Subject: Remote control robot scorpion with a misting tail

Hello,

We make and sell toys for children of six and up. For next autumn we want a robot scorpion that drives under remote control, moves its legs as it goes, has pincers a child can pose, and blows a cool water mist from its sting. Lit eyes and sound belong to it. We plan 100,000 a year at a middle price, so cost matters, but it must not feel flimsy.

It runs on hard indoor floors at 0.2 m/s or more, turns on the spot and crosses floor strips 2 mm high. It must obey our present 2.4 GHz handset and stop if it loses the signal. The gift box leaves 320 x 240 x 150 mm for the toy, which should weigh under 400 g.

Power is one rechargeable 3.7 V cell. Plan on an average draw of 3.5 W and at least 0.35 hours of play. Our charger ends in a keyed two-pin SM 2.5 plug, so the cell needs its mate. A parent must reach the cell with a screwdriver, and the screw must stay with its cover.

Children will snatch it up by a leg, a pincer or the tail: allow 10 N upward on each, and 10 N sideways on a leg. It must survive a drop of 850 mm. A leg held while it drives must not break anything. The mist needs at least 4 ml of water, and spills must stay away from the electronics. EN 71-1 and EN IEC 62115 apply.

We run our own moulding, printing, sewing and assembly halls. Around us are the usual suppliers of castings, pressings, wire goods, turned and headed parts, rubber, packaging, circuit boards and catalogue components.

Please send us a design with your reasons.

Kind regards,
Product manager, motorised toys

The designer's answer:

## What the floor and the child ask

I budget 280 g, but the pieces as sized add up to nearer 320 g, so I calculate with 3.1 N of weight. A 10 N snatch is then three times the weight. On a 24.4 mm wheel, 0.2 m/s means 157 rpm. The hardest static case is 10 N sideways on a foot, because the foot is a long lever on a small mechanism.

## Rolling while it seems to walk

| Question | Chosen | Rejected | Why it loses |
|---|---|---|---|
| Travel | two hidden wheels, legs row in the air | legs that carry | a 27 mm stroke needs 3.7 crank turns a second for 0.2 m/s; two loaded feet on one side add 7 mN m to the 2 that the cranks need anyway, and there the safety clutch should slip |
| Steering | a motor for each wheel | one motor, steered wheels | cannot turn on the spot |
| Motors | one ahead of the axle, one behind | end to end | two 25 mm cans exceed the 44 mm between the wheels |
| Reduction | three stages | two stages | 6.7:1 from 8 teeth needs a 27 mm gear, larger than the wheel on its axle |
| Mist | vibrating perforated disc, 0.7 W | boiling | 1 g a minute takes 2,260 J / 60 s = 38 W |
| Legs | six | eight | each further leg adds a hip, leg, lever, pin, shell, crank and idler |

With one motor ahead and one behind, the right gear train is the left one turned half round. Both sides share every gear and cover.

## Motor to floor

The stages 8:33, 10:34 and 10:32 give 44.9:1. A size 130 motor at an assumed 8,300 rpm under load turns the wheel at 185 rpm, or 0.24 m/s. Each wheel has 25 mN m rated: 25 / 12.2 = 2.05 N. The pair can push 4.1 N, more than the toy weighs, so the tyres slip before the motors stall. Each 2 mm steel axle runs in two sintered bushes at 17.5 mm centres.

The wheel gear dips low, so the gearbox has a sump 2.2 mm above the floor. It is concentric with the wheels at 10 mm radius, so a strip that both 12.2 mm wheels climb together cannot touch it. A narrow strip met at a slant passes between the wheels. With 24 mm wheels, 33 teeth on the wheel gear and 0.5 mm of room round them, the sump would lie at 1.6 mm, 0.4 mm too low for it. So the wheels have 24.4 mm, the gear 32 teeth, and the room is 0.3 mm. The toy is slightly tail-heavy, so a ramped skid props it 59.5 mm behind the axle. When it still stands on a 2 mm strip, the chin drops 1.9 mm from its 2.8 mm and stays clear, so the wheels keep their load.

## Legs that give way

A gear on each wheel axle drives three cranks at half wheel speed, the middle one half a turn from its neighbours. Each crank carries the ball of a steel lever 1.45 mm off centre. The ball is 8 mm from the hip's upright axis and 21.5 mm from the lift pin. The middle legs therefore sweep 21 degrees and lift 8 degrees, and at its lowest a foot is still 4.6 mm above the floor. It needs that height: the play comes to about 0.36 mm at the lift pin and 0.17 mm at the ball, which lets a foot droop by 0.36 + 59 x 0.53 / 21.5 = 1.8 mm. Leg shells 4 mm longer would then leave only 0.3 mm, too little for a strip.

A dog clutch sits before the cranks. Its spring gives 0.86 N/mm x 2.5 mm = 2.1 N as the dogs ride out. I estimate slip at 8 to 10 mN m, against about 2 to move the legs.

At the end of a sweep the crank is on dead centre and the clutch cannot help. Then 10 N at a foot, 73 mm out, puts 91 N on the ball. The 2.5 mm lever bends over the 5.8 mm to the hip's slot: 91 x 5.8 / 1.53 mm³ = 345 MPa. That asks for hardened steel.

## Posing the pincers

Shoulders and fingers turn on upright axes, so gravity does not move them. O-rings of 1.5 mm cord, squeezed to 1.2 mm, hold the pose. The shoulder swings 15 degrees forward between the jambs of its window, and the finger 25 degrees. A lift at the claw tip bends the wrist tongue with 10 N x 53 mm / 23 mm³ = 23 MPa, and from 40 mm to the side it also twists it with about 11 MPa. The arm's root lies 0.5 mm under the back shell's rim, which then helps the shoulder screw.

## Water above, electronics below

The tank sits in the tail's bulb, tilted 17 degrees toward the sting, so water runs to the wick. The 16 mm disc is clamped between two silicone rings. Lid, stinger and filler neck are cemented, and the neck reaches through the bulb so that overflow stays outside. The tail has drains at its two low points and a rib at its root that grips the wires and closes off the body.

## Cell and wires

A 14500 cell of 0.5 Ah lies in a bay under the hatch, with the SM 2.5 connector. The board stands upright behind the gearbox. No two of its sockets are alike, so each lead has one matching place, and no wire crosses a moving joint.

Motors, cell, switch, speaker, lamps, disc, wick, rings, bushes, pins and screws are bought.

## Materials for 100,000 a year

| Pieces | Material | Process | What it asks |
|---|---|---|---|
| Shells, head armour, hatch, mouthpiece, arms, pincers, tail, stinger, tank, gearbox, hips, legs, wheels | ABS | injection moulded | walls mostly 1.2 to 1.55 mm, draft; leg, arm and tail openings lie on the seam, so they need no slides |
| First and wheel gears, clutch pinion, idlers, hip rails, skid | acetal | injection moulded | three gates keep the larger gears round |
| Second and clutch gears, cranks | PA6 | injection moulded | every plastic mesh pairs PA6 with acetal |
| Leg shells, eye lens | PC | injection moulded | polished moulds |
| Tyres; fill plug | TPE; silicone | injection; compression moulded | tyre stretched on |
| Motor pinions | brass | turned, hobbed | pressed on the shaft |
| Axles; leg levers | C10C; 23MnB4 steel | cold headed; levers hardened | round, one upset each |
| Springs | spring and stainless steel | coiled | closed ends |
| Board | FR4 | etched, reflowed | one panel |

## Building and opening it

Each gearbox face is loaded looking up, then closed by its cover. Wheels follow, then three legs a side, held by two screwed rails. The skid snaps into the belly from below. Speaker, switch, gearbox, board and mouthpiece drop in from above, then arms and tail. The back shell closes with four screws from below. The cell needs only the hatch's captive screw. The disc cannot be replaced alone: the atomiser is cemented to the right tail half.

## Verdict against the brief

- **Size:** met, 284 x 209 x 131 mm with the limbs at their extremes, in a space of 320 x 240 x 150 mm.
- **Mass under 400 g:** met by estimate, about 320 g, over my own budget.
- **Mist, lit eyes, sound, posable pincers:** their pieces are built in, but the board's circuit is not drawn yet; the plume and the pincers' hold are to be tested.
- **0.2 m/s:** to be tested. I expect 0.24 m/s at 3.7 V, and less on a nearly empty cell. If that falls short, the gears need a lower ratio.
- **Turning on the spot:** to be tested. The two motors can run opposite ways; the drag of the skid, 59.5 mm behind, is still to be worked out.
- **2 mm strips:** to be tested. The sump clears a strip between the wheels by 2.2 - 2 = 0.2 mm, less what the tyres give under the weight; if they give it all, the wheels must grow. A foot at its lowest, with all its droop, clears one by 4.6 - 1.8 - 2 = 0.8 mm. Climbing needs a grip of tan 33° = 0.65.
- **Handset, stop on lost signal:** to be tested; both depend on the controller's program, which is not written yet and needs your handset's radio protocol.
- **3.5 W average:** to be tested. Both motors at rated load draw 3.7 W and the mist 0.3 A x 3.7 V = 1.1 W, so it relies on pauses; if they are too few, the controller must limit the motors.
- **0.35 h:** to be tested. With motors and mist on throughout, 0.5 Ah / 1.3 A = 23 minutes against 21, a thin margin that lamps, sound and controller may use up; then it needs a cell of more capacity.
- **Charger plug, screwdriver access, retained screw:** met. The cell's lead ends in the mating SM 2.5, one screw frees the hatch, and a washer of 1.9 mm bore holds its 2.5 mm thread.
- **10 N on limbs:** the steel levers hold by calculation, 345 MPa against a yield of 640 MPa, if hardened to class 8.8; wrist, shoulder, hips, cranks and tail joint to be tested.
- **850 mm drop:** to be tested. Some rib roots and screw-well floors are sharp and may crack first; they must be rounded before the moulds are made.
- **Not flimsy:** to be judged on a sample, above all the feet with their 1.8 mm of droop.
- **Held leg:** to be tested. With the grease's friction the slip torque may range from 6 to 16 mN m; if it proves too high, the clutch gets a softer spring.
- **4 ml of water:** met, about 5.3 ml, but only when filled with the toy on its side.
- **Spills:** to be tested.
- **EN 71-1, EN IEC 62115:** to be tested.
- **Middle price:** not costed; the many leg pieces are the main risk.

design.py (build123d, millimetres) builds the pieces and their assembly, and ends with product, the parts list, where each made piece names the folder of its shop programs. Its other words: bodies: what moves as one, the first standing still; joins: how the copies of a body hold; joints: a tree, each at 0 in the pose drawn; stops: copies that meet at the end of a range; loops: pins that close a linkage; couples: gears, screws, belts and cables; rolls: how it runs on the floor; cables: drawn only; order: each copy with the way it comes from, and how far; show: about six seconds of the product at work; along: threaded on before the wire is fixed; yearly: how many are made in a year; spec: the ratings, loads, sizes and flows of such a product; drives: what moves each axis. Part 1 of 3:

FILE: design.py
"""Remote control mist scorpion: two hidden wheels, six rowing legs, posable pincers and an atomiser in the tail."""

import math
from functools import cache

from build123d import *


# x runs to the scorpion's left, y toward its tail; the origin is on the floor under the wheel axle.
# Outlines are lists of corners; a point marked ON lies on a curve between two corners.
ON = True

# Mouldings and their fastenings
WALL, BACK_WALL, THIN_WALL = 1.4, 1.2, 1.2
DRAFT = 1.0
FINE_DRAFT = 0.6  # ribs, bosses and deep pockets
SHUT_OFF = 3  # edges of windows, where cavity and core meet
CORNER, ROOT = 0.7, 0.4  # radii of inside corners between walls, and at the roots of ribs and bosses
BLEND = 0.9  # how far the blend of a lofted corner runs along each wall: it is R0.65 at a right angle
SCREW_D, SHORT_SCREW, LONG_SCREW = 2.3, 6, 10
PILOT, SCREW_HOLE, BOSS, WELL = 1.8, 2.5, 4.4, 5.0
BOSS_GATE = (BOSS + PILOT) / 4  # radius at which a boss is gated
TOWER = WELL + 2.4  # round a sunk screw head
PIN_D, PIN_TIGHT, PIN_TIGHT_IN_ABS, PIN_FREE = 2, 1.95, 1.97, 2.1  # ISO 2338 pins
SHORT_PIN, LONG_PIN = 12, 22
GLUE_GAP = 0.12
RING_CORD, RING_ROOM, SHOULDER_RING, FINGER_RING = 1.5, 1.2, 7, 5  # squeezed O-rings make the friction of the posed joints

# Body shells: half outlines, nose to tail
BELLY_Z, SPLIT_Z, BROW_Z, DECK_Z = 4, 32, 44, 57  # heights
FLOOR_Z = BELLY_Z + THIN_WALL
RIM = [(0, -80.5), (12.5, -76.5, ON), (22, -71.3, ON), (28.5, -64.3, ON), (32.6, -57.5), (35.3, -42), (35.3, -20), (34.4, 8), (34.1, 50), (31, 56), (22.7, 67)]
BROW = [(0, -76.3), (8.5, -71.5, ON), (16.5, -64.3, ON), (23, -57.3, ON), (28, -51.5), (34.9, -42), (34.9, -20), (34, 8), (33.7, 50), (30.6, 55.8), (22.5, 66.6)]
TRUNK = [(BROW_Z, [*BROW[5:10], (21.5, 58.5), (9, 55)]),
         (52, [(32, -41.8), (32, -20), (31.5, 8), (31, 49.5), (29, 54.6), (21.3, 57.3), (9, 53.8)]),
         (DECK_Z, [(27.5, -41.7), (27.5, -20), (27.5, 8), (26.5, 48), (25.5, 53.5), (21, 56), (9, 52.6)])]
RUMP = [(BROW_Z, [(30.6, 48), *BROW[9:]]), (52, [(24, 48), (24, 55.5), (18, 65.3)])]
PODS = [[(45, (22.1, 34.4, -31, -16.8)), (55, (22.2, 34.1, -29.5, -17)), (59, (22.6, 31.5, -26.5, -17.3))],  # z, (x0, x1, y0, y1)
        [(45, (22.1, 33.5, -18, 6.8)), (55, (22.2, 33.2, -18, 6.5)), (58, (22.6, 31.8, -18, 5.8))],
        [(45, (22.1, 33.2, 22.5, 50)), (52.5, (22.2, 33, 22.7, 49.5)), (57.6, (22.6, 28, 23.5, 48.5))],
        [(45, (22.1, 33.2, 10, 18.2)), (52.5, (22.2, 32.4, 10.3, 17.9)), (57.8, (22.6, 27.9, 11, 17.5))]]  # the last carries the hatch's chevron on to the flank
POD_BARS_X, POD_BARS_Y = 29, (-14.5, -9, -3.5, 2)
NOSE_Y, NOSE_D = -80.8, 6.4
EYE_AT, EYE_SIZE, EYE_SLANT = (21, -66.3), (10, 3.2), 46
EYE_LAMP_AT, EYE_LAMP_Z = (19.6, -65), 27.5
LENS_Z, LENS_SCREW = 34, (0, -67)
ARMOUR_CREST = [(0, -73.8), (7, -67.5, ON), (13.5, -60.5, ON), (18.5, -55, ON), (21.3, -51.5), (22.5, -42.5)]
ARMOUR_Z, ARMOUR_SLOPE, ARMOUR_LIP_Y = 57.6, 15, -40.4
ARMOUR_SCREWS = [(-9, -53), (9, -53)]
BODY_SCREWS = [(s * x, y, z) for x, y, z in ((17.3, -45.5, 31), (23.2, 52.8, 40)) for s in (1, -1)]  # x, y, top of the tower; the rear ones stand beside the board's sockets
TOWER_ROOF = 1.6
LEG_WINDOWS, LEG_WINDOW_H = [(-28.3, -11.7), (-8, 8), (11.7, 28.3)], 6.8  # the jambs stop a leg that is knocked aside

# Hatch and cell bay
SEAT_Z, HATCH_Z, HATCH_GAP = 53.5, 58.5, 0.25
SEAT_CORNER = 0.3  # it stays clear of the hatch's edge, and of the board's in its guides
HATCH = [(23, -40.1), (25.3, -37.5), (25.3, -31), (21.7, -31), (21.7, 7.2), (25.3, 7.2), (25.3, 21.3)]
RAMP_BACKING = 1.7  # inside, the seat's wall leans back with the ramps behind the hatch's front wings
HUMP = [(HATCH_Z, [(12.5, -37.6), (18, -31), (14.5, -13.5)]), (62.5, [(6, -29.5), (9, -24), (10, -17.5)])]
HATCH_SCREW, HATCH_SCREW_Z, HATCH_TAB = (0, 29.3), SEAT_Z + WALL, 7.6
CAPTIVE_D, CAPTIVE_PITCH, CAPTIVE_L, CAPTIVE_NECK, CAPTIVE_HOLE = 2.5, 0.45, 8, (1.8, 5.1), 2.7  # undone, it rises 3.2 and stays in the hatch
RETAINER = (1.9, 5, 0.5)  # a nylon washer under the tab: it stretches over the thread once, and closes on the neck
INSERT_D, INSERT_L, INSERT_Z = 3.5, 4, 50
HOOKS_X, HOOK_W, HOOK_Y, HOOK_T = (-12, 12), 6, -42.3, 2.4
BAY, BAY_Z = (-12.6, 12.6, -37, 18), 41.5
CELL_D, CELL_L, CELL_X, CELL_Y = 14.5, 52.5, -5.1, -9  # 14500 cell with its protection board
CELL_Z = BAY_Z + CELL_D / 2
CELL_RIBS_Y = (CELL_Y + 5, CELL_Y + 18)
PLUG_SIZE, PLUG_AT, LEAD_HOLE = (8, 22, 7), (8, -12), (7.4, 18)
LEAD_POSTS_Y = (4.5, 11)  # the lead is woven round them, against a pull

# Mouthpiece
MOUTH_Z, MOUTH_W = 19, 12.8
SNOUT = [(0, -86.6, ON), (5.8, -85.7, ON), (8.6, -82), (8.6, -75)]
MANDIBLE = [(13.3, -79), (25, -78.8), (26.3, -80), (25.5, -82.6), (17, -83.5), (13.3, -82.6)]
MOUTH_PINS = [(-7, -74.8), (7, -74.8)]

# Fittings of the belly
SPEAKER_AT, SPEAKER_Z = (0, -57), 9.4
SPEAKER_D = 28  # outside diameter
SPEAKER_H = 5  # depth over all
SPEAKER_RIM = 2  # width of the gasket on the rim
SPEAKER_RIM_H = 0.6  # gasket thickness
SPEAKER_TRAY = 2.6  # basket depth, rim to floor
SPEAKER_FLOOR = 22  # diameter of the basket's floor
SPEAKER_CUP = 13.5  # magnet cup diameter
SPEAKER_VENT = 2.2  # vents in the floor
SKID_AT, SKID_D, SKID_H, SKID_PEG, SKID_GRIP, SKID_BARB = (0, 59.5), 11, 3.5, (4, 2.6), 3.4, 0.45  # the tail's weight keeps the toy on its wheels and this skid
CHIN_D, CHIN_Z, CHIN_RAMP = 2.5, 2.8, 20  # it meets the floor only in a nod: the wheels keep their load over a 2 mm step
SWITCH_Y, SWITCH_Z, SWITCH_PITCH, SWITCH_TRAVEL = 51.5, 11.2, 15, 3
BOARD_W, BOARD_H, BOARD_T, BOARD_Y, BOARD_Z = 42, 36, 1.6, 43, 9

# Gear train of the left side: module 0.5, axes as (y, z), faces as x; the right side is the same, turned half round
MODULE, MESH_PLAY, THINNING = 0.5, 0.05, 0.03
PINION, FIRST, FIRST_PINION, SECOND, SECOND_PINION = (8, 0.4), (33, -0.4), (10, 0.35), (34, -0.35), (10, 0.35)  # teeth, profile shift
WHEEL_GEAR, WHEEL_PINION, CLUTCH, CLUTCH_OUT, CRANK, IDLER = (32, -0.35), (14, 0.25), (28, -0.25), (20, 0.3), (20, -0.3), (10, 0.3)
WHEEL_D, TYRE_T, TRACK, WHEEL_W = 24.4, 2, 50, 6


def polar(origin, distance, angle):
    return origin[0] + distance * math.cos(math.radians(angle)), origin[1] + distance * math.sin(math.radians(angle))


def centres(a, b):
    return MODULE * (a[0] + b[0]) / 2 + MESH_PLAY


AXLE_AT = (0, WHEEL_D / 2)
SECOND_AT = polar(AXLE_AT, centres(SECOND_PINION, WHEEL_GEAR), 24.5)
FIRST_AT = polar(SECOND_AT, centres(FIRST_PINION, SECOND), 0)
MOTOR_AT = polar(FIRST_AT, centres(PINION, FIRST), 5)
CRANK_RISE, CLUTCH_REACH = SPLIT_Z - AXLE_AT[1], centres(WHEEL_PINION, CLUTCH)
CLUTCH_AT = polar(AXLE_AT, CLUTCH_REACH, 90 + math.degrees(math.acos((CLUTCH_REACH**2 + CRANK_RISE**2 - centres(CLUTCH_OUT, CRANK) ** 2) / (2 * CLUTCH_REACH * CRANK_RISE))))
IDLERS_AT = [(k * centres(CRANK, IDLER), SPLIT_Z) for k in (-1, 1)]
CRANKS_AT = [(2 * k * centres(CRANK, IDLER), SPLIT_Z) for k in (-1, 0, 1)]
WHEEL_GEAR_X, CLUTCH_X, CLUTCH_OUT_X, CRANK_X = (3.2, 6.2, 9.2), (6.6, 9.1, 9.5), (9.5, 12.1), (9.7, 14.6, 19.75, 23.3)
SECOND_X, FIRST_X, PINION_X, IDLER_X = (2.7, 6.7, 13.1, 15.6), (12.5, 16.2, 18.7), (15.7, 19.2), (9.7, 14.4)
END_PLAY, LEAD_IN, PINION_BORE, SHAFT_KNURL = 0.2, 0.2, 2, 2.02
MOTOR_X, MOTOR_D, MOTOR_FLATS, MOTOR_L, MOTOR_BOSS, MOTOR_TAGS = 10.2, 20.1, 15.1, 25, 6.1, 6.6  # size 130 can
CASE_X, CASE_WEB, CASE_WALL, COVER_X = 20, 0.6, 1.55, 21.5
# The sump is round about the axle, and stays 2.2 above the floor, clear of a 2 mm strip
CASE = [(0, 2.2, ON), (4.2, 3.12, ON), (7.5, 5.6), (40.2, 5.6), (40.2, 29.2), (23.2, 29.2), (23.2, 36.5), (20.4, 39.4)]
CHAMBER = [(0, 3.55, ON), (3.95, 4.5, ON), (7, 7.15), (21.65, 7.15), (21.65, 35.85), (19.75, 37.85)]
COVER = [(0, 2.4, ON), (4.1, 3.3, ON), (7.4, 5.8), (40, 5.8), (40, 31.5), (37, 34.5), (28, 34.5), (22.5, 40.3)]
COVER_SCREWS = [(-34.5, 30.8), (34.5, 30.8), (-16, 11.5)]
COVER_RIB = ((-30.8, 15), (-24.6, 33.5))  # carries the load round the notch for the motor's lead
LUG_AT, LUG_Z, LUG_T = (26.8, 34), 12, WALL
SPIGOT_D, SPIGOT_X, CRANK_HUB = 3.3, 18, 8.3
PIN_FOOT, FIRST_PIN_FOOT, IDLER_PIN_FOOT = -1.7, 8.3, 5
AXLE_X, COLLAR_D, COLLAR_X = (0.3, 26.8), 3, (17.3, 18.3)  # the second gear passes the collar when it goes in
WHEEL_SEAT = 1.8  # knurled to 1.95, it passes through the outer bush, bore 2.03
BUSH_D, BUSH_L, BUSH_SEAT, BUSHES_X, AXLE_HOLE = 4, 2, 3.95, (1, 18.5), 2.5
DOGS, DOG_R, DOG_D, DOG_H, DOG_FLANK = 6, 3.2, 2.2, 0.5, 55  # flank to the axis; the clutch pinion has 0.8 of room to ride out
# Dogs, teeth and pins take silicone grease. The clutch slips at 8 to 10 mN m (6 to 16 for a friction of 0.12 to 0.28); the legs need 2.
CLUTCH_SPRING = dict(wire=0.4, outer=4.6, active_coils=4, free_length=7, fitted_length=5)  # free, it leaves its washer 1.5 down the pin
CLUTCH_SPRING_X, THRUST_WASHER_T = 11.5, 0.3

# Legs: the hip sweeps about an upright axis, the leg lifts about a pin in the hip; outlines are (outward, up) from that pin
HIP_X, SPLAY, SWEEP_ARM, LIFT_ARM, THROW = 29.5, 17, 8, 21.5, 1.45
LIFT_PIN = LIFT_ARM - SWEEP_ARM
LIFT = math.degrees(math.asin(THROW / LIFT_ARM))
HIP_PITCH = CRANKS_AT[2][0] + (LIFT_ARM * math.cos(math.radians(LIFT)) - LIFT_PIN) * math.sin(math.radians(SPLAY))
TRUNNION, SHELF = 3.4, (4.5, 6.7)
RAIL_L, RAIL_T, RAIL_BACK, RAIL_WAIST_X = 42, 2.8, (6.9, 9.3), 28.6  # its back is shallow where it passes the wheel
RAIL_SCREW, RAIL_TOWER, RAIL_FOOT_X = (10.2, 7), 3.6, 26
BALL, LEVER_D, LEVER_END, LEVER_SLOT = 3.6, 2.5, -1.9, 2.7
LEVER_L, LEVER_POINT = LIFT_ARM + LEVER_END, (0.25, 0.4)  # from the ball's centre
LEVER_NOSE, NOSE_W = [(-10.3, -2.35), (-10.3, 2.35), (-5, 2.6), (-5, -2.6)], 5.2  # the leg's socket for it
HIP_ROWS = [(-2.2, 3.2, 4.3, 4.3), (3, 4.5, 4.4, 4.4), (6, 6, 4.7, 4.7), (9, 6.05, 5.7, 5.4), (14.5, 6, 5.9, 5.6), (17, 5.7, 5.8, 5.6)]  # x, half width, above, below
HIP_CAP_X = 11.2
FEMUR = [(-5.6, -2.4), (-5.6, 2.4), (-4.5, 3), (4.5, 3.4), (5, 4.6), (11.8, 6), (12.3, 5), (17, 5.4), (22, 4.6), (22, -1.6), (16, -0.8), (10, -1.6), (4, -3.4), (-4.5, -3)]
FEMUR_SPINE, SPINE_W = [(5.6, 3.9), (5.9, 5.5), (11.1, 6.6), (11.4, 4.9)], 5
FEMUR_POCKET = [(2.6, -1.5), (2.6, 1.4), (7, 2.8), (11, 3.8), (18.5, 3.4), (18.5, 0.6), (10, 0.2), (4, -1.5)]
FEMUR_W, KNEE_W, BLADE_W = 8.4, 7.2, 1.8
LEG_GATE = (20.2, FEMUR_W / 2 - 0.6, 2.6)  # on the knee, under the shell
SHELL_AT, SHELL_SLOPE, SHELL_WALL = (16.3, 4.6), 33, 1.1
SHELL_ROWS = [(0, 6.1, 6.1), (6, 5.8, 9.6), (13, 5.6, 11), (21, 5.3, 10.2), (32, 4.5, 7.8), (41.3, 3.4, 5), (47, 2.45, 3.2), (50.3, 1.6, 2), (51.5, 0.7, 0.9)]  # along its rim, half width, height
SHELL_RIBS, SHELL_PEGS, SHELL_PEG_D, KNEE_TOP = (11, 16.5), (10, 18), 2.4, 5

# Left arm and pincer, seen from above
SHOULDER_AT, ARM_Z, ARM_HUB_Z = (28.5, -46), 17, 20.5
SHOULDER_RANGE = (-15, 0)  # forward to the mandibles; at its rear stop the elbow stands clear of the front leg's stroke
SHOULDER_PIN, PEDESTAL_D, SHOULDER_WASHER = SHOULDER_RING, 10.4, (2.7, 10, 0.8)
SHOULDER_WELL = SHOULDER_WASHER[1] + 0.6
BRACKET = [(27, -41), (33, -35.6), (38, -35.6), (42, -38), (44.5, -43), (44, -49), (40.5, -57), (32, -57), (27, -51)]
ARM_BUTTRESS = [(26, -58), (34, -58), (30.5, -46), (34.5, -35), (26, -35)]  # carries the stops to the hub
ARM_RIBS = [((38.3, -58), (57, -37)), ((40.5, -35), (57, -56))]  # crossed, they keep the open channel from twisting
BRACKET_STUDS = [(39.5, -40), (39.5, -45.5)]
SKIRT = [(36, -37), (39.5, -32.6), (43.5, -35, ON), (46.5, -38.5), (40, -41)]
UPPER_ARM = [(21, [(38, -37), (58, -39), (58, -54.8), (38, -55.3)]), (26.3, [(38.3, -45.6), (57.7, -46.3), (57.7, -52.3), (38.3, -52.8)])]
ELBOW = [(51, -46.5), (56.3, -37.2), (62.5, -39.5, ON), (68, -44.5, ON), (71.7, -51.5), (72.3, -56), (57, -60), (54.8, -54)]
ELBOW_AT, ELBOW_Z = (62, -48), 25  # low, under the front leg's knee
FOREARM_RIB = [(60.6, -51.5), (62.4, -56.5), (64.6, -56), (62.8, -51.3)]
ARM_WINDOW = [(29, -57.55), (40, -60.5), (40, -35.57), (29, -35.57)]  # its jambs stop the arm
WRIST_AT, WRIST_TURN, TONGUE_W, TONGUE_T, WRIST_SCREW = (66, -64.1), 12, 12, 3.4, 5.3
DISC_AT, DISC_D, DISC_TURN, DISC_PEGS, DISC_PEG_D = (65.9, -82.1), 19.2, 52, 7.3, 2
PALM_Z, PALM_BOTTOM, PALM_WALL = 30, 12, 1.3
PALM = [(54.3, -66.6), (76.3, -61.9), (78.3, -75, ON), (80.9, -85.5), (66, -97.7), (60, -97), (54.5, -90), (53.2, -81, ON), (53.6, -72)]
PALM_RIB = [(75.8, -80), (78.6, -79.8), (79.7, -85), (75.2, -86.5)]
OUTER_CLAW = [((78.6, -84), (60.5, -89), 9.3), ((76, -96.5), (56.3, -96), 9.3), ((70, -107.3), (53.5, -103), 8.5), ((62, -115.8), (49, -110), 7.3),
              ((54, -120.7), (45, -115.5), 5.8), ((45.5, -123.3), (41.2, -119.3), 4.2), ((37.8, -124), (37, -122.4), 1.7)]  # back, cutting edge, height
INNER_CLAW = [((57.5, -71), (57.5, -87.5), 9), ((52.5, -72), (53.5, -90.3), 9), ((46, -74.8), (48, -94.3), 9), ((38, -81), (42.5, -97.8), 8.3),
              ((32, -89.5), (37, -101), 6.8), ((28.7, -98), (32, -103.6), 4.6), ((27.2, -105.3), (28, -106.2), 1.5)]
OUTER_TEETH = [((47.6, -104), 148, 8, 6.6), ((41, -113.3), 135, 7, 4.8)]  # tip, heading, width, height
INNER_TEETH = [((47, -96.8), -58, 6.4, 6), ((39.3, -101.6), -60, 5.8, 5)]
FINGER_Z, FINGER_HUB_Z, FINGER_PIN, FINGER_RANGE = 17.2, 24, 5, (-11, 14)
FINGER_WINDOW = [(50, -70.6), (58, -69.1), (58, -91), (56.9, -94.8), (50, -96)]
CLAW_DOWEL = (59.5, -110)

# Tail: its centre line as (length, turn) from the root, and sections along it
TAIL_AT, TAIL_WALL, TAIL_DRAFT, TAIL_RAKE = (67, SPLIT_Z), 1.3, 2.5, 1.2
TAIL_PATH = [(19.5, 0), (92.7, 90), (34.5, 90), (27.5, 0), (14.8, 17), (24.3, 0)]
TAIL_LENGTH = sum(length for length, _ in TAIL_PATH)
TAIL_NECK, TAIL_FLANGE, TAIL_FLANGE_S, TAIL_SADDLE_X = (13, 10), (15.5, 12.4), (-4, -2), 7.5
TAIL_PLATES = [((0.5, 23.3, 17, 18), (21, 19.5, 16, 15.5)), ((26, 19, 16, 14.8), (46, 17.6, 15.3, 13.6)), ((52, 16.8, 15, 13.2), (71, 15.6, 14.4, 12.4)),
               ((77, 15.4, 14.2, 12.2), (95, 14.6, 13.8, 11.6)), ((101, 14.3, 13.6, 11.4), (113.5, 13.8, 13.2, 11)), ((118, 13.5, 13.6, 11), (134.6, 13.3, 13.6, 11)),
               ((139.6, 13.2, 13, 11), (146.2, 13.2, 13.2, 11)), ((155.4, 13, 12.6, 11.3), (170.7, 12.8, 12.4, 12))]  # start and end: along, half width, back, belly
TAIL_STEP = (0.8, 1.2, 1.7)  # from a plate down to its neck: along, in width, in height
NECK_BLEND = 0.5  # the foot of each step is round, about R0.8
BULB = [(172.3, 14.7, 13.1, 12.7, 6.3, 7), (178.5, 20.4, 15.8, 14.8, 6.3, 12), (186, 23.6, 20, 16, 6.5, 17), (187.6, 23.1, 20.8, 16.2, 6.5, 17.5), (188.6, 22, 19.6, 16.2, 6.5, 16.5),
        (200, 19, 17.6, 16.2, 6, 14), (208.3, 14.3, 14.3, 14, 6, 10), (TAIL_LENGTH, 11.3, 10, 9.3, 7, 4.5)]  # and half width of the ridge, height of the bevel
BULB_RIB = [(190, 19.4), (192, 20), (200, 18.5), (208, 15.2), (210.3, 12.4)]  # along, height
TAIL_SCREWS = [(11, 7), (61, 4), (108, 4.5), (163, 4.5)]  # along, toward the back
TAIL_LEADS, TAIL_DRAINS = -4, [(3.6, 17), (200, -15.4)]  # the leads' line, toward the back; drains at the two low points, along and toward the back
STINGER_COLLAR = (7.6, 6.8)
STINGER_FLANGE, STINGER_SPIGOT, THROAT_D = (-3.1, -1.7), 1, 10.4  # it caps the tank and clamps the disc
# Ahead of the bulb, half width, top, underside. The underside sweeps up, so that the throat opens 9 mm from the disc and a plume of 10 degrees passes under the tip
STINGER_ROWS = [(3, 9.2, 8.6, -7), (4.2, 8.9, 8.6, -4.8), (10.8, 5.9, 8.3, 2.4), (11.2, 5.4, 7.9, 2.7), (16, 4.2, 7.8, 5.2), (17.5, 3.2, 7.5, 5.6)]

# Atomiser, along the stinger's axis from the tank's nose
TANK_L, TANK_D, TANK_NOSE, TANK_STEP = 26, 23, 19.2, 10.5
CRADLE, CRADLE_X = [(0.75 - TANK_STEP, 8.5), (2.3 - TANK_L, 10.8)], 6.5  # ribs of the bulb: along, half height; leads and drips pass between their edges
MIST_DISC_D, MIST_DISC_T, SEAL_BORE, SEAL_CORD, SQUEEZED_CORD = 16, 0.6, 12, 1.5, 1.2
SEAT_DEPTH = STINGER_SPIGOT + 2 * SQUEEZED_CORD + MIST_DISC_T
LID_LAP = 2.5  # the lid is cemented on its face and round its spigot
WICK_D, WICK_L = 5, 16
WICK_SPRING = dict(wire=0.3, outer=4.8, active_coils=6, free_length=10.5, fitted_length=7.2)
FILL_D, FILL_Y, FILL_Z, FILL_X, FILL_NECK = 5, -4, -16.5, 17.8, 7.4  # the neck reaches out through the bulb, so that what runs over stays outside
PLUG_D, VENT_D = 5.6, 0.5  # only its narrow bead is squeezed, by 11%; its pinhole lets air in, and holds 50 mm of water back
PLUG_HEAD, PLUG_T, PLUG_TAB = 8, 1.5, (7, 14)  # the tab hangs free under the bulb's flank, 10 beyond the head
TAIL_LAMP = (0, -11.8, -7.6)


# ---------------------------------------------------------------- features that the mouldings share

def lean(height, angle=DRAFT):
    return abs(height) * math.tan(math.radians(angle))


def both(half):
    """A whole outline from its half."""
    return half + [(-x, *rest) for x, *rest in reversed(half) if x]


def twins(x, y):
    return [(x, y), (-x, y)]


def rect(x0, x1, y0, y1):
    return [(x0, y0), (x1, y0), (x1, y1), (x0, y1)]


def strip(a, b, width):
    """The outline of a rib from a to b."""
    heading = math.degrees(math.atan2(b[1] - a[1], b[0] - a[0]))
    return [polar(end, width / 2, heading + side) for end, side in ((a, -90), (b, -90), (b, 90), (a, 90))]


def inset(outline, distance):
    """The outline offset inward, with mitred corners."""
    sides = [Vector(b[0] - a[0], b[1] - a[1]) for a, b in zip(outline, outline[1:] + outline[:1])]
    hand = math.copysign(1, sum(p[0] * side.Y - p[1] * side.X for p, side in zip(outline, sides)))
    normals = [Vector(-side.Y, side.X).normalized() * hand for side in sides]
    moves = [(a + b) * distance / (1 + a.dot(b)) for a, b in zip(normals[-1:] + normals, normals)]
    return [(x + move.X, y + move.Y, *mark) for (x, y, *mark), move in zip(outline, moves)]


def facets(rings, curved=()):
    """A ruled loft through rings of points in space, with true planes where it can; curved: the places in a ring that lie on curves."""
    count = len(rings[0])
    corners = [k for k in range(count) if k not in curved]
    runs = [[k % count for k in range(a, b + 1)] for a, b in zip(corners, corners[1:] + [corners[0] + count])]
    rings = [[Vector(p) for p in ring] for ring in rings]
    rims = [[Edge.make_spline([ring[k] for k in run], parameters=list(range(len(run)))) if len(run) > 2 else Edge.make_line(ring[run[0]], ring[run[1]]) for run in runs] for ring in rings]
    faces = [Face(Wire(rims[0])), Face(Wire(rims[-1]))]
    for lower, upper in zip(rims, rims[1:]):
        for run, low, up in zip(runs, lower, upper):
            a, b, c, d = low @ 0, low @ 1, up @ 1, up @ 0
            flat = len(run) == 2 and abs((c - a).cross(d - b).normalized().dot(b - a)) < 1e-7
            faces.append(Face(Wire.make_polygon([a, b, c, d])) if flat else Face.make_surface_from_curves(low, up))
    return Solid(Shell(faces))


def tiers(levels, plane=Plane.XY):
    """A loft through (height, outline) levels."""
    return facets([[plane.from_local_coords((x, y, z)) for x, y, *_ in outline] for z, outline in levels], [k for k, p in enumerate(levels[0][1]) if len(p) > 2])


def pad(outline, z0, z1, draft=DRAFT, plane=Plane.XY):
    """The outline at z0, extruded to z1 with draft."""
    return tiers([(z0, outline), (z1, inset(outline, lean(z1 - z0, draft)))], plane)


def cap(outline, z0, z1, z2, bevel):
    """Levels of a block that rises with draft to z1 and is bevelled from there to z2."""
    return [(z0, outline), (z1, inset(outline, lean(z1 - z0, 1.5))), (z2, inset(outline, bevel))]


def hollow(levels, wall, past=1.0):
    """Levels of the room inside a block that is open at its first level."""
    way = math.copysign(1, levels[-1][0] - levels[0][0])
    room = [(z - way * wall * (1 if k == len(levels) - 1 else 0.4), inset(outline, wall)) for k, (z, outline) in enumerate(levels)]
    return [(levels[0][0] - way * past, inset(levels[0][1], wall - lean(past))), *room[1:]]


def blended(rings, curved=(), creases=(), corners=(), reach=BLEND, floor=False):
    """A loft like facets, but round at creases (numbers of rings) and corners (places in a ring). With floor, the last ring only shows where the floor lies."""
    def spans(count, poles, places):
        """The runs of a row of points, once each of the places has become the pole of a short curve."""
        marks = [mark for k in range(count) for mark in ((False, True, False) if k in places else (k in poles,))]
        ends = [k for k, mark in enumerate(marks) if not mark]
        return [[k % len(marks) for k in range(a, b + 1)] for a, b in zip(ends, ends[1:] + [ends[0] + len(marks)])]

    def toward(row, other):
        share = min(reach * len(row) / sum((q - p).length for p, q in zip(row, other)), 0.45)
        return [p + (q - p) * share for p, q in zip(row, other)]

    count, poles = len(rings[0]), []
    for k in curved:
        poles += [k] * (k - 1 not in poles)
    net = [[Vector(p) * 2 - (Vector(ring[k - 1]) + Vector(ring[(k + 1) % count])) / 2 if k in poles else Vector(p) for k, p in enumerate(ring)] for ring in rings]
    net = [row for k, ring in enumerate(net) for row in ((toward(ring, net[k - 1]), ring, toward(ring, net[k + 1])) if k in creases else (ring,))]
    net = [[q for k, p in enumerate(ring) for q in (toward([p], [ring[k - 1]]) + [p] + toward([p], [ring[(k + 1) % count]]) if k in corners else [p])] for ring in net]
    bands, runs = spans(len(rings), (), creases)[:-1 - floor], spans(count, poles, corners)
    curve = lambda points: Edge.make_bezier(*points) if len(points) > 2 else Edge.make_line(*points)
    faces = [Face(Wire([curve([net[end][k] for k in run]) for run in runs])) for end in (0, bands[-1][-1])]
    for patch in ([[net[row][k] for k in run] for row in band] for band in bands for run in runs):
        normal = (patch[-1][-1] - patch[0][0]).cross(patch[-1][0] - patch[0][-1]).normalized()
        flat = all(abs(normal.dot(p - patch[0][0])) < 1e-7 for row in patch for p in row)
        sides = (patch[0], [row[-1] for row in patch], patch[-1], [row[0] for row in patch])
        faces.append(Face(Wire([curve(side) for side in sides])) if flat else Face.make_bezier_surface(patch))
    return Solid(Shell(faces))


def basin(levels, reach=BLEND):
    """A room through (height, outline) levels, open at the first, with its floor and every marked crease and corner blended."""
    rings = [[Vector(x, y, z) for x, y, *_ in outline] for z, outline in [*levels, (levels[-1][0], inset(levels[-1][1], 2 * reach))]]
    count, curved = len(rings[0]), [k for k, p in enumerate(levels[0][1]) if len(p) > 2]
    marked = lambda a, b, c: (b - a).get_angle(c - b) > 25
    creases = [k for k in range(1, len(levels)) if any(map(marked, *rings[k - 1:k + 2]))]
    corners = [k for k in range(count) if k not in curved and any(marked(ring[k - 1], ring[k], ring[(k + 1) % count]) for ring in rings[:-1])]
    return blended(rings, curved, creases, corners, reach, True)


def sharp_edges(solid, way=1, least=25):
    """The edges at which its faces meet in an inside (1) or outside (-1) corner that turns by least degrees or more."""
    sides, found = {}, ShapeList()
    for face in solid.faces():
        for edge in face.edges():
            sides.setdefault(edge, []).append(face)
    for edge, faces in sides.items():
        at = edge @ 0.5
        m, n = faces[0].normal_at(at), faces[-1].normal_at(at)
        if m.get_angle(n) > least and faces[0].distance_to(at + (n - m * m.dot(n)).normalized() * 0.03 * way) < 0.01:
            found.append(edge)
    return found


def pocket(outline, mouth, floor, draft=DRAFT, radius=CORNER):
    """A pad whose floor and corners are rounded."""
    tool = pad(outline, mouth, floor, draft)
    return tool.fillet(radius, [edge for edge in sharp_edges(tool, -1) if abs(edge.center().Z - mouth) > 0.01])


def cup(at, d, mouth, floor, radius=CORNER):
    """A round pocket whose floor is rounded."""
    tool = post(at, d, mouth, floor)
    return tool.fillet(radius, tool.edges().group_by(Axis.Z)[-1 if floor > mouth else 0])


def cove(half, corner, way):
    """A fillet along x, half long to each side, in the corner at (y, z) between an upright wall and a deck; way: the signs of y and z toward the air."""
    (y0, z0), (y1, z1) = ([v + sign * step for v, sign in zip(corner, way)] for step in (-0.3, CORNER - 0.04))
    return pad(rect(y0, y1, z0, z1), -half, half, 0, Plane.YZ).cut(bore((y1, z1), 2 * CORNER, -half, half, Plane.YZ))


def rooted(solid, level, radius=ROOT, plane=Plane.XY):
    """A rib or boss that rises from a flat wall at that level, with a fillet round its root."""
    box = plane.to_local_coords(solid).bounding_box()
    sunk = -2 if box.center().Z > level else 2
    wall = pad(rect(box.min.X - 3, box.max.X + 3, box.min.Y - 3, box.max.Y + 3), level, level + sunk, 0, plane)
    joined = solid.fuse(wall)
    return joined.fillet(radius, [edge for edge in sharp_edges(joined) if abs(plane.to_local_coords(edge @ 0.5).Z - level) < 1e-4]).cut(wall).solid()


def post(at, d, z0, z1, draft=FINE_DRAFT, plane=Plane.XY):
    """A boss or core pin from z0 to its free end at z1, where it is d across."""
    base = Plane(plane.from_local_coords((at[0], at[1], z0)), plane.x_dir, plane.z_dir * math.copysign(1, z1 - z0))
    return Solid.make_cone(d / 2 + lean(z1 - z0, draft), d / 2, abs(z1 - z0), base) if draft else Solid.make_cylinder(d / 2, abs(z1 - z0), base)


def bore(at, d, z0, z1, plane=Plane.XY):
    return post(at, d, z0, z1, 0, plane)


def peg(at, d, z0, z1, plane=Plane.XY):
    """A straight peg with a lead-in at z1."""
    neck = z1 - math.copysign(0.4, z1 - z0)
    return bore(at, d, z0, neck, plane).fuse(post(at, d - 2 * lean(0.4, 30), neck, z1, 30, plane))


def pilot(at, mouth, end, plane=Plane.XY):
    """The tapered hole in which a screw cuts its thread."""
    return post(at, PILOT - lean(end - mouth, FINE_DRAFT), mouth, end, plane=plane)


def lead_in(at, d, mouth, way, size=0.3, plane=Plane.XY):
    """The chamfer at the mouth of a hole that runs up (1) or down (-1) from there."""
    return post(at, d, mouth, mouth + way * size, 45, plane)


def pair(solid, about=Plane.YZ):
    return [solid, solid.mirror(about)]


def cut(*tools):
    add(list(tools), mode=Mode.SUBTRACT)


def turned(*profile, mode=Mode.ADD):
    """Revolves a profile of (radius, z) about z; a third number rounds that corner."""
    with BuildSketch(Plane.XZ) as section:
        Polygon(*[corner[:2] for corner in profile], align=None)
        for r, z, radius in (corner for corner in profile if len(corner) > 2):
            fillet(section.vertices().sort_by_distance((r, z, 0))[0], radius)
    revolve(section.sketch, Axis.Z, mode=mode)


def arch(back, edge, height, tilt=Vector()):
    """A round-shouldered section that stands on the line from back to edge."""
    rise = Vector(0, 0, height * 4 / 3) + tilt * abs(height)
    return Wire([Edge.make_bezier(back, back + (edge - back) * 0.05 + rise, edge + (back - edge) * 0.05 + rise, edge), Edge.make_line(edge, back)])


# ---------------------------------------------------------------- body

def belly_levels():
    return cap(both(RIM), SPLIT_Z, 10, BELLY_Z, 3.5)


def rim_notches(way):
    """Openings at the shells' seam, in the shell above (1) or below (-1): legs and tail, and in the belly arms and mouth."""
    z0 = SPLIT_Z - way * 0.5
    notches = [n for y0, y1 in LEG_WINDOWS for n in pair(pad(rect(31.5, 37, y0, y1), z0, SPLIT_Z + way * LEG_WINDOW_H, 4))]
    w, h = TAIL_NECK[0] + 0.15, TAIL_NECK[1] + 0.15
    notches.append(tiers([(z0, rect(-w - lean(h - 2.5, SHUT_OFF), w + lean(h - 2.5, SHUT_OFF), 63.8, 69)), (SPLIT_Z + way * (h - 3), rect(-w, w, 64.3, 68.5)), (SPLIT_Z + way * h, rect(3 - w, w - 3, 64.5, 68.2))]))
    if way < 0:
        sill = ARM_Z - 0.25
        notches += pair(pad(inset(ARM_WINDOW, -lean(z0 - sill, SHUT_OFF)), z0, sill, SHUT_OFF))
        notches.append(pad(inset(rect(-MOUTH_W - 0.2, MOUTH_W + 0.2, -84, -73.2), -lean(z0 - MOUTH_Z, SHUT_OFF)), z0, MOUTH_Z, SHUT_OFF))
    return notches


def tower_wells(wall=0.0):
    return [post(at, WELL + 2 * wall, BELLY_Z - 1, at[2] - TOWER_ROOF + wall) for at in BODY_SCREWS]


def pedestal_wells(wall=0.0):
    """They core the arms' pedestals from below."""
    return pair(post((SHOULDER_AT[0] - 0.9, SHOULDER_AT[1]), WELL - 0.2 + 2 * wall, BELLY_Z - 1, ARM_Z - 2.6 + wall))


def tail_saddles(root, way):
    """Two ribs of the shell above (1) or below (-1), whose slots take the tail's flange without play."""
    x, half, rim, floor = TAIL_SADDLE_X, 0.85, SPLIT_Z + way * (TAIL_NECK[1] + 0.15), SPLIT_Z + way * TAIL_FLANGE[1]
    y0, y1 = (TAIL_AT[0] + s + side * lean(x - half, TAIL_RAKE) for s, side in zip(TAIL_FLANGE_S, (1, -1)))
    slot = tiers([(z, rect(0, 2 * x, y0 - more, y1 + more)) for z, more in ((floor, 0), (rim + way * 0.3, 0), (rim - way * 0.1, 0.3))])
    return pair(pad(rect(x - half, x + half, y0 - 3.3, TAIL_AT[0]), root, rim, FINE_DRAFT).cut(slot))


def make_belly_shell():
    lugs = [(sx * LUG_AT[0], sy * LUG_AT[1]) for sx in (1, -1) for sy in (1, -1)]
    root, within = BELLY_Z + 0.7, tiers(hollow(belly_levels(), 0.5))
    on_floor = lambda solid: rooted(solid, FLOOR_Z)
    with BuildPart() as shell:
        add(tiers(belly_levels()))
        cut(basin(hollow(belly_levels(), THIN_WALL)), *rim_notches(-1))
        for at in BODY_SCREWS:  # towers, with a rim that centres the back shell's boss
            add(on_floor(post(at, TOWER, root, at[2] + 1)))
            cut(bore(at, BOSS + 0.25, at[2], at[2] + 2), bore(at, SCREW_HOLE, at[2] - 3, at[2] + 1))
        add(pair(on_floor(pad(rect(BOARD_W / 2 - 1.7, BOARD_W / 2 + 2.1, BOARD_Y - 1.8, BOARD_Y + BOARD_T + 1.8), root, 30, FINE_DRAFT))))  # guides of the board
        guide = pad(rect(-BOARD_W / 2 - 0.35, BOARD_W / 2 + 0.35, BOARD_Y - 0.3, BOARD_Y + BOARD_T + 0.3), 31, BOARD_Z, FINE_DRAFT)
        cut(guide.fillet(SEAT_CORNER, guide.edges().group_by(Axis.Z)[1]), *tower_wells())
        for at in lugs:  # gearbox bosses
            add(on_floor(post(at, BOSS, root, LUG_Z)))
            cut(pilot(at, LUG_Z, FLOOR_Z + 0.5))
        for at in twins(*SHOULDER_AT):  # pedestal and journal of each arm
            add([on_floor(post(at, PEDESTAL_D, root, ARM_Z)) & within, peg(at, SHOULDER_PIN, ARM_Z - 1, ARM_HUB_Z + RING_ROOM), post(at, SHOULDER_PIN, ARM_Z, ARM_Z + 0.4, 45)])
            cut(pilot(at, ARM_HUB_Z + RING_ROOM, ARM_Z - 1.3))
        x, y = SHOULDER_AT  # ribs tie each pedestal to a screw tower and a gearbox boss
        for outline, top in ((rect(x - 8.2, x - 3.8, y - 0.5, y + 1), ARM_Z - 0.5), (rect(x - 2.4, x - 0.9, y + 3.6, y + 10.5), LUG_Z - 0.4)):
            add(pair(on_floor(pad(outline, root, top, FINE_DRAFT))))
        cut(*pedestal_wells())
        add([rib & within for rib in tail_saddles(root, -1)])
        fillet(shell.edges(Select.NEW), ROOT)
        for x, y in MOUTH_PINS:  # on pedestals that run into the front wall
            add([pad(rect(x - 1.85, x + 1.85, y - 6, y + 1.85), root, MOUTH_Z) & within, post((x, y), 2.5, MOUTH_Z - 1, MOUTH_Z + 5)])
        add(on_floor(post(SPEAKER_AT, SPEAKER_D - 0.2, root, SPEAKER_Z)))  # the speaker's seat, four ribs that centre it, and its grille
        ribs = [strip(*[polar(SPEAKER_AT, SPEAKER_D / 2 + out, angle) for out in (-1, 1.6)], THIN_WALL) for angle in range(45, 360, 90)]
        add([on_floor(pad(rib, root, SPEAKER_Z + 1.6, FINE_DRAFT)) for rib in ribs])
        cut(bore(SPEAKER_AT, SPEAKER_D + 0.3, SPEAKER_Z, SPEAKER_Z + 2), cup(SPEAKER_AT, SPEAKER_D - 3, SPEAKER_Z + 1, FLOOR_Z))
        with Locations((*SPEAKER_AT, BELLY_Z)):
            for radius, count in ((6.2, 9), (10.3, 14)):
                with PolarLocations(radius, count, 90):
                    Cylinder(1.45, 2 * WALL + 1, mode=Mode.SUBTRACT)
        add(post(SPEAKER_AT, CHIN_D, BELLY_Z, CHIN_Z, 90 - CHIN_RAMP))  # ramped chin
        (x, y), (w, t) = SKID_AT, (size / 2 + 0.1 for size in SKID_PEG)
        add(post(SKID_AT, 7.2, SKID_H, SKID_H + SKID_GRIP))  # the skid's seat
        cut(pad(rect(x - w, x + w, y - t, y + t), SKID_H + SKID_GRIP, SKID_H, 0))
        for at in twins(SWITCH_PITCH / 2, SWITCH_Y):
            add(on_floor(post(at, BOSS, root, SWITCH_Z)))
            cut(pilot(at, SWITCH_Z, BELLY_Z + 1))
        cut(pad(rect(-3.4, 3.4, SWITCH_Y - 1.9, SWITCH_Y + 1.9), BELLY_Z - 1, FLOOR_Z + 1, 0))
        wheel_slot = [(COVER_X - 0.2, -8.8), (COVER_X - 0.2, -11.2), (TRACK / 2 + 3.7, -11.2), (TRACK / 2 + 3.7, 11.2), (COVER_X - 0.2, 11.2), (COVER_X - 0.2, 8.8)]
        slot = pad(both(wheel_slot), BELLY_Z - 1, FLOOR_Z + 1, 0)
        cut(slot.fillet(CORNER, slot.edges().filter_by(Axis.Z)))  # wheels and the gearbox's sump
    return shell.part


def head_levels():
    return [(SPLIT_Z, both(RIM)), (SPLIT_Z + 3.5, inset(both(RIM), 0.12)), (BROW_Z, both(BROW))]


@cache
def back_room(wall):
    """The room under the back shell, for a wall of that thickness; its corners are round where it is the wall's own face."""
    loft, ceiling = basin if wall == BACK_WALL else tiers, DECK_Z - wall - 0.1
    rim, top, foot = inset(both(HATCH), -wall - 0.4), ceiling + 0.5, SEAT_Z - wall
    backed = [(x, y + RAMP_BACKING * (corner[1] == HATCH[2][1])) for (x, y), corner in zip(rim, both(HATCH))]
    seat = [tiers([(top, backed), (foot, inset(rim, lean(top - foot)))]), post(HATCH_SCREW, HATCH_TAB + 0.5 + 2 * wall, ceiling + 0.5, SEAT_Z - wall),
            pad(rect(-6.2 - wall, 6.2 + wall, 20, HATCH_SCREW[1] - 2), ceiling + 0.5, SEAT_Z - wall)]
    with BuildPart() as room:
        add(loft(hollow(head_levels(), wall)))
        for levels in (TRUNK, RUMP):
            inner = hollow([(z, both(half)) for z, half in levels], wall + 0.1)
            add(loft([(BROW_Z - 2.5, inset(inner[0][1], -0.03)), *inner]))
        cut(*[rooted(solid, ceiling, CORNER) if wall == BACK_WALL else solid for solid in seat])
        for rows in PODS[:2]:
            add(pair(loft(hollow([(z, rect(*sides)) for z, sides in rows], wall + 0.2))))
        cut(rooted(pocket(inset(rect(*BAY), -wall - 0.2), SEAT_Z, BAY_Z - wall, radius=CORNER + wall), SEAT_Z - wall, CORNER))
        if wall == BACK_WALL:  # the grooves beside the seat's rear wings, and the corner under its front
            wing = (HATCH[-1][0] + wall + 0.4, (HATCH[-2][1] + HATCH[-1][1]) / 2)
            fillet([room.edges().sort_by_distance((*at, ceiling - 1))[0] for at in twins(*wing)], ROOT)
            cut(cove(HATCH[0][0] + wall, (TRUNK[1][1][0][1] + wall + 0.1, SEAT_Z - wall), (1, -1)))
    return room.part


def eye(grow, z0, z1, draft=DRAFT):
    """The oval of the left eye, extruded with draft."""
    oval = lambda z, more: Wire.make_ellipse(EYE_SIZE[0] / 2 + more, EYE_SIZE[1] / 2 + more, Plane((*EYE_AT, z)).rotated((0, 0, EYE_SLANT)))
    return Solid.make_loft([oval(z0, grow), oval(z1, grow - lean(z1 - z0, draft))], True)


def eye_holes():
    return pair(eye(0.45, SPLIT_Z + 1, BROW_Z + 1, SHUT_OFF))


def wedge_rib(x0, x1, y0, y1, z):
    """An armour rib that is broad and high at its front and runs out toward the rear."""
    mid = (x0 + x1) / 2
    return facets([[(x0, y0, z - 0.3), (x1, y0, z - 0.3), (x1 - 1.2, y1, z - 0.3), (x0 + 1.2, y1, z - 0.3)],
                   [(mid - 1.3, y0 + 2.5, z + 1.9), (mid + 1.3, y0 + 2.5, z + 1.9), (mid + 0.6, y1 - 0.8, z + 0.9), (mid - 0.6, y1 - 0.8, z + 0.9)]])


def make_back_shell():
    with BuildPart() as shell:
        add(tiers(head_levels()))
        for levels in (TRUNK, RUMP):
            add(tiers([(z, both(half)) for z, half in levels]))
        for rows in PODS:
            add(pair(tiers([(z, rect(*sides)) for z, sides in rows])))
        for y in POD_BARS_Y:
            add(pair(pad(rect(POD_BARS_X - 2, POD_BARS_X + 2, y - 0.9, y + 0.9), PODS[1][2][0] - 0.2, PODS[1][2][0] + 0.7, 20)))
        add(tiers(cap([(*polar((0, NOSE_Y), NOSE_D / 2, a), *[ON][:180 < a < 360]) for a in (180, 225, 270, 315, 360)] + [(NOSE_D / 2, -76), (-NOSE_D / 2, -76)], SPLIT_Z, 34.5, 36, 1)))
        add(pair(wedge_rib(11.3, 17.3, 33.5, 53, DECK_Z)))  # rear armour
        add(pad(both([(8.5, 39.5), (10, 52)]), DECK_Z - 0.2, DECK_Z + 1.5, 40))
        add(pad(both([(11, 22.3), (6.8, 34.5), (3, 37)]), DECK_Z - 0.2, DECK_Z + 0.9, 40))
        add(pair(pad([(19, 28), (26, 35), (25.2, 52.6), (21, 55.2), (18.5, 54)], DECK_Z - 0.2, DECK_Z + 1, 40)))
        cut(back_room(BACK_WALL), *rim_notches(1), *eye_holes())
        seat = inset(both(HATCH), -HATCH_GAP)  # the hatch's seat opens out where its front wings slide back
        recess = tiers([(SEAT_Z, seat), (DECK_Z + 3, [(x, y + 3.6 * (-32 < y < -30)) for x, y in inset(seat, -0.1)])])
        cut(recess.fillet(SEAT_CORNER, recess.edges().group_by(Axis.Z)[0]))
        add(cove(BROW[5][0] - 3.5, (BROW[5][1], BROW_Z), (-1, 1)))  # between the feet of the head armour
        cut(post(HATCH_SCREW, HATCH_TAB + 0.5, DECK_Z + 3, SEAT_Z), pad(rect(-4.05, 4.05, 20, HATCH_SCREW[1]), DECK_Z + 3, SEAT_Z), pad(rect(-6.2, 6.2, 20, 25.3), DECK_Z + 3, SEAT_Z))
        cut(*hook_notches(), pocket(inset(rect(*BAY), -0.2), SEAT_Z + 0.2, BAY_Z), lead_hole())
        side = CELL_X + CELL_D / 2 + 0.2  # rib beside the cell
        add(rooted(pad(rect(side, side + 1.3, BAY[2] + 8, BAY[3] - 8), BAY_Z - 0.5, CELL_Z + 1, FINE_DRAFT), BAY_Z))
        add(pad(rect(CELL_X - 3, CELL_X - 1.6, BAY[2] - 0.8, CELL_Y - CELL_L / 2 - 0.5), BAY_Z - 0.5, CELL_Z + 2, FINE_DRAFT))  # keeps the cell off its leads
        add([rooted(post((LEAD_HOLE[0], y), 2.4, BAY_Z - 0.5, BAY_Z + 5), BAY_Z) for y in LEAD_POSTS_Y])
        add(rooted(post(HATCH_SCREW, 2 * INSERT_D, SEAT_Z - 0.5, INSERT_Z - INSERT_L), SEAT_Z - BACK_WALL))  # the insert goes in from below, and the screw draws it against a shoulder
        cut(bore(HATCH_SCREW, INSERT_D, INSERT_Z - INSERT_L, INSERT_Z), bore(HATCH_SCREW, CAPTIVE_D + 0.4, INSERT_Z, SEAT_Z))
        cut(bore(HATCH_SCREW, RETAINER[1] + 0.3, SEAT_Z - RETAINER[2] - 0.1, SEAT_Z + 0.1))
        for (x, y, z), roof in zip([*BODY_SCREWS, (*LENS_SCREW, LENS_Z)], (BROW_Z, BROW_Z, DECK_Z, DECK_Z, BROW_Z)):
            boss = post((x, y), BOSS, roof, z)
            add(rooted(boss, roof - BACK_WALL) if roof == BROW_Z else boss & back_room(BACK_WALL / 2))
            cut(pilot((x, y), z, min(roof - 2, z + 12.5)))
        add(pair(rooted(pad(rect(16, 17.4, BOARD_Y - 2, BOARD_Y + BOARD_T + 2), DECK_Z - 0.7, BOARD_Z + BOARD_H + 0.2, FINE_DRAFT), DECK_Z - BACK_WALL - 0.1)))  # keep the board down
        add([rib & back_room(BACK_WALL / 2) for rib in tail_saddles(RUMP[1][0], 1)])
        for at in ARMOUR_SCREWS:  # with room for the armour's gate mark
            cut(bore(at, SCREW_HOLE, BROW_Z - 2, BROW_Z + 1), bore(polar(at, BOSS_GATE, 90), 1.5, BROW_Z - 0.38, BROW_Z + 1))
    return shell.part


def lead_hole():
    """It passes the lead's JST XH housing, 7.3 by 5.7."""
    x, y = LEAD_HOLE
    return pad(rect(x - 4.3, x + 4.3, y - 3.4, y + 2.8), BAY_Z - 3, BAY_Z + 6, SHUT_OFF)


def hook_notches():
    return [pad(rect(x - HOOK_W / 2 - 0.4, x + HOOK_W / 2 + 0.4, -43, -39), DECK_Z + 1, SEAT_Z, 3) for x in HOOKS_X]


def armour_rings(wall=0.0):
    """A loft from foot to crest of the head armour; with a wall, of its room, which is open toward the hatch."""
    foot = inset(both([*BROW[:5], (34.6, -42.15)]), 0.15)
    crest = both(ARMOUR_CREST)
    top = lambda y: ARMOUR_Z + (y - ARMOUR_CREST[-1][1]) * lean(1, ARMOUR_SLOPE)
    curved = [k for k, p in enumerate(foot) if len(p) > 2]
    if not wall:
        return facets([[(x, y, BROW_Z) for x, y, *_ in foot], [(x, y, top(y)) for x, y, *_ in crest]], curved)
    foot, crest = [[(x + math.copysign(out, x), y + wall * k + past) if y > -45 else (x, y) for x, y, *_ in inset(ring, wall * k)]
                   for ring, k, past, out in ((foot, 1.05, 2, 1.2), (crest, 0.7, 1.3, 0.1))]
    rings = [[(x, y, BROW_Z - 0.2) for x, y in foot], *[[(x, y, top(y) - wall) for x, y in ring] for ring in (crest, inset(crest, 2 * BLEND))]]
    return blended(rings, curved, [1], [0], floor=True)

def armour_lip():
    """It reaches back to the hatch, over its hooks."""
    return both([(21.9, -43.6), (22.4, ARMOUR_LIP_Y)])


def make_head_armour():
    crown = Plane((0, ARMOUR_CREST[-1][1], ARMOUR_Z)).rotated((ARMOUR_SLOPE, 0, 0))
    with BuildPart() as armour:
        add(armour_rings())
        add(pad(armour_lip(), DECK_Z + 0.1, DECK_Z + 1.2, 20))
        cut(armour_rings(WALL))
        fillet(armour.edges().sort_by_distance((0, ARMOUR_CREST[-1][1], DECK_Z + 0.1))[0], ROOT)  # under the lip
        add(pad(both([(6, -11), (6.6, -0.6)]), -0.3, 1.4, 35, crown))  # stepped ridge
        add(pad(both([(4.6, -15.3), (5.8, -9)]), -0.3, 0.8, 35, crown))
        add(pad(both([(0, -29), (3.4, -22), (4, -14)]), -0.3, 0.45, 35, crown))
        add(pair(pad([(7.2, -6.8), (12.5, -3.2), (19.5, -3.2), (18.5, -9), (11.5, -17), (7.2, -17.5)], -0.3, 0.7, 35, crown)))  # brow plates
        for at in ARMOUR_SCREWS:
            add(rooted(post(at, BOSS, 54.4, BROW_Z), -WALL * math.cos(math.radians(ARMOUR_SLOPE)), CORNER, crown))
            cut(pilot(at, BROW_Z, 52))
    return armour.part


def hatch_levels():
    outline = both(HATCH)
    raked = lambda points, by: [(x, y + by * (y < -36)) for x, y in points]  # the front leans back, so that the hatch can tilt
    return [(SEAT_Z, outline), (DECK_Z, raked(inset(outline, 0.1), 0.9)), (HATCH_Z, raked(inset(outline, 1.2), 0.9))]


def hatch_room(wall):
    return tiers(hollow(hatch_levels(), wall)).fuse(tiers(hollow([(z, both(half)) for z, half in HUMP], wall, 2)))


def make_hatch():
    z = HATCH_Z - 0.2
    with BuildPart() as hatch:
        add([tiers(hatch_levels()), tiers([(level, both(half)) for level, half in HUMP])])
        add(pad(both([(0, -0.5), (15, 8.3), (23.6, 11), (23.6, 17.5), (13, 18.7), (11, 17)]), z, HATCH_Z + 0.9, 35))  # chevron plate
        add(pad(both([(9.3, -8), (11.5, 8)]), z, HATCH_Z + 0.5, 55))
        add(pad(rect(-2.4, 2.4, -3.5, 14), z, HATCH_Z + 2, 15))  # spine
        add(pair(wedge_rib(12.3, 19, -7, 9, HATCH_Z)))
        add(pair(pad([(14, -34.3), (23.6, -37), (23.6, -32.5), (17, -31.5)], z, HATCH_Z + 0.5, 35)))
        add(pad(both([(4.5, -28.8), (6.8, -21.5)]), HUMP[1][0] - 0.2, HUMP[1][0] + 0.5, 40))
        add([post(HATCH_SCREW, HATCH_TAB - 0.1, SEAT_Z, DECK_Z + 0.3), pad(rect(-3.6, 3.6, 25.3, HATCH_SCREW[1]), SEAT_Z, DECK_Z + 0.3), pad(rect(-3.5, 3.5, 20.3, 26), SEAT_Z, HATCH_SCREW_Z + 0.4)])
        for x in HOOKS_X:  # they reach under the head armour
            add(pad(rect(x - HOOK_W / 2, x + HOOK_W / 2, HOOK_Y, -39), SEAT_Z, SEAT_Z + HOOK_T, 3))
        cut(hatch_room(THIN_WALL), bore(HATCH_SCREW, WELL, HATCH_SCREW_Z, HATCH_Z), bore(HATCH_SCREW, CAPTIVE_HOLE, SEAT_Z - 1, HATCH_Z))
        for y in CELL_RIBS_Y:  # keep the cell down
            add(pad(rect(CELL_X - 4, CELL_X + 4, y - 0.5, y + 0.5), HATCH_Z - 1, BAY_Z + CELL_D + 0.1))
    return hatch.part


def mouth_levels():
    return [cap(rect(-MOUTH_W, MOUTH_W, -79.6, -71.5), MOUTH_Z, SPLIT_Z - 1, SPLIT_Z - 0.1, 0.6), cap(both(SNOUT), MOUTH_Z, 26.5, 30, 2.2)]


def mandible_rooms():
    return pair(pad([(14.7, -80.3), (24.3, -80.1), (24.1, -81.4), (17, -82.1), (14.7, -81.7)], MOUTH_Z - 0.2, 24.3))


def make_mouthpiece():
    with BuildPart() as mouth:
        add([tiers(levels) for levels in mouth_levels()])
        add(pair(pad(rect(8, 14.5, -81.6, -79), MOUTH_Z, 24.5)) + pair(tiers(cap(MANDIBLE, MOUTH_Z, 24.5, 26.5, 0.9))))
        for x in (17.5, 21.5):
            add(pair(pad(rect(x - 0.8, x + 0.8, -82, -80), 26, 27.2, 12)))
        cut(*[tiers(hollow(levels, THIN_WALL)) for levels in mouth_levels()], *mandible_rooms())
        for at in MOUTH_PINS:
            add(post(at, 4.7, SPLIT_Z - 1, MOUTH_Z))
            cut(post(at, 2.6, MOUTH_Z, SPLIT_Z - 2.5))
    return mouth.part


def make_eye_lens():
    """Both eyes on one bridge, with a socket for a 3 mm lamp under each."""
    x, y = EYE_LAMP_AT
    bridge = both([(18, -70.4), (24.6, -63.6), (24.6, -61.5), (17.5, -61.5), (15.5, -63.5)])
    with BuildPart() as lens:
        add(pad(bridge, LENS_Z - WALL, LENS_Z))
        add(pair(eye(0, LENS_Z - WALL, BROW_Z) & tiers(head_levels()).moved(Pos(0, 0, 0.5))))
        add(pair(post(EYE_LAMP_AT, 5.2, LENS_Z - 0.5, EYE_LAMP_Z)))
        cut(*pair(post(EYE_LAMP_AT, 3.03, EYE_LAMP_Z, LENS_Z - 1.5)), bore(LENS_SCREW, SCREW_HOLE, LENS_Z - 2, LENS_Z + 1))
    return lens.part


def make_skid():
    w, catch = SKID_PEG[0] / 2, SKID_GRIP + 0.1
    prong = [(0.75, -0.5), (w, -0.5), (w, catch), (w + SKID_BARB, catch), (w + SKID_BARB, catch + 0.3), (w - 0.15, catch + 1.3), (0.75, catch + 1.3)]
    with BuildPart() as skid:
        with BuildSketch(Plane.XZ):
            with BuildLine():
                Polyline((0, -SKID_H), (0, 0.03), (SKID_D / 2, -0.09), (SKID_D / 2, -0.8), (2.3, 0.7 - SKID_H))  # a ramp all round
                TangentArc((0, -SKID_H), (2.3, 0.7 - SKID_H), tangent=(1, 0))
            make_face()
        revolve(axis=Axis.Z)
        add(pair(slab(prong, SKID_PEG[1], 0.15)))
    return skid.part


def make_main_board():
    with BuildPart() as board:
        with BuildSketch():
            Rectangle(BOARD_W, BOARD_H)
        extrude(amount=BOARD_T)
    return board.part


# ---------------------------------------------------------------- gearbox, with z along its shafts

def tip_radius(gear):
    """The smallest pinion is topped, so that its teeth keep a land."""
    count, shift = gear
    return MODULE * (count / 2 + shift + (0.9 if count < 10 else 1))


def teeth(gear, z0, z1):
    """Extrudes a 20 degree involute spur gear, one tooth along +x."""
    count, shift = gear
    pitch, pressure = MODULE * count / 2, math.radians(20)
    base, root, tip = pitch * math.cos(pressure), pitch + MODULE * (shift - 1.25), tip_radius(gear)
    involute = lambda angle: math.tan(angle) - angle
    half = lambda r: math.degrees((MODULE * (math.pi / 2 + 2 * shift * math.tan(pressure)) - THINNING) / (2 * pitch) + involute(pressure) - involute(math.acos(min(base / r, 1))))
    foot = base if base > root + 0.05 else root
    radii = (foot, foot + (tip - foot) * 0.4, tip)
    edges = []
    for k in range(count):
        at = lambda r, side, tooth=k: polar((0, 0), r, 360 * tooth / count + side * half(r))
        edges += [Edge.make_three_point_arc(*[at(r, side) for r in radii]) for side in (-1, 1)]
        edges += [Edge.make_line(at(tip, -1), at(tip, 1)), Edge.make_line(at(root, 1), at(root, -1, k + 1))]
        edges += [Edge.make_line(at(root, side), at(foot, side)) for side in (-1, 1) if foot > root]
    with BuildSketch(Plane.XY.offset(z0)) as outline:
        add(Face(Wire(edges)))
    extrude(outline.sketch, z1 - z0, dir=(0, 0, 1))


def dish(r0, r1, face, depth):
    """Thins a gear's web from one face."""
    turned((r0, face), (r1, face), (r1 - 0.2, face + depth), (r0 + 0.2, face + depth), mode=Mode.SUBTRACT)


def shaft_hole(d, z0, z1):
    """A through hole with a lead-in at each end."""
    turned((0, z0), (d / 2 + LEAD_IN, z0), (d / 2, z0 + 0.3), (d / 2, z1 - 0.3), (d / 2 + LEAD_IN, z1), (0, z1), mode=Mode.SUBTRACT)
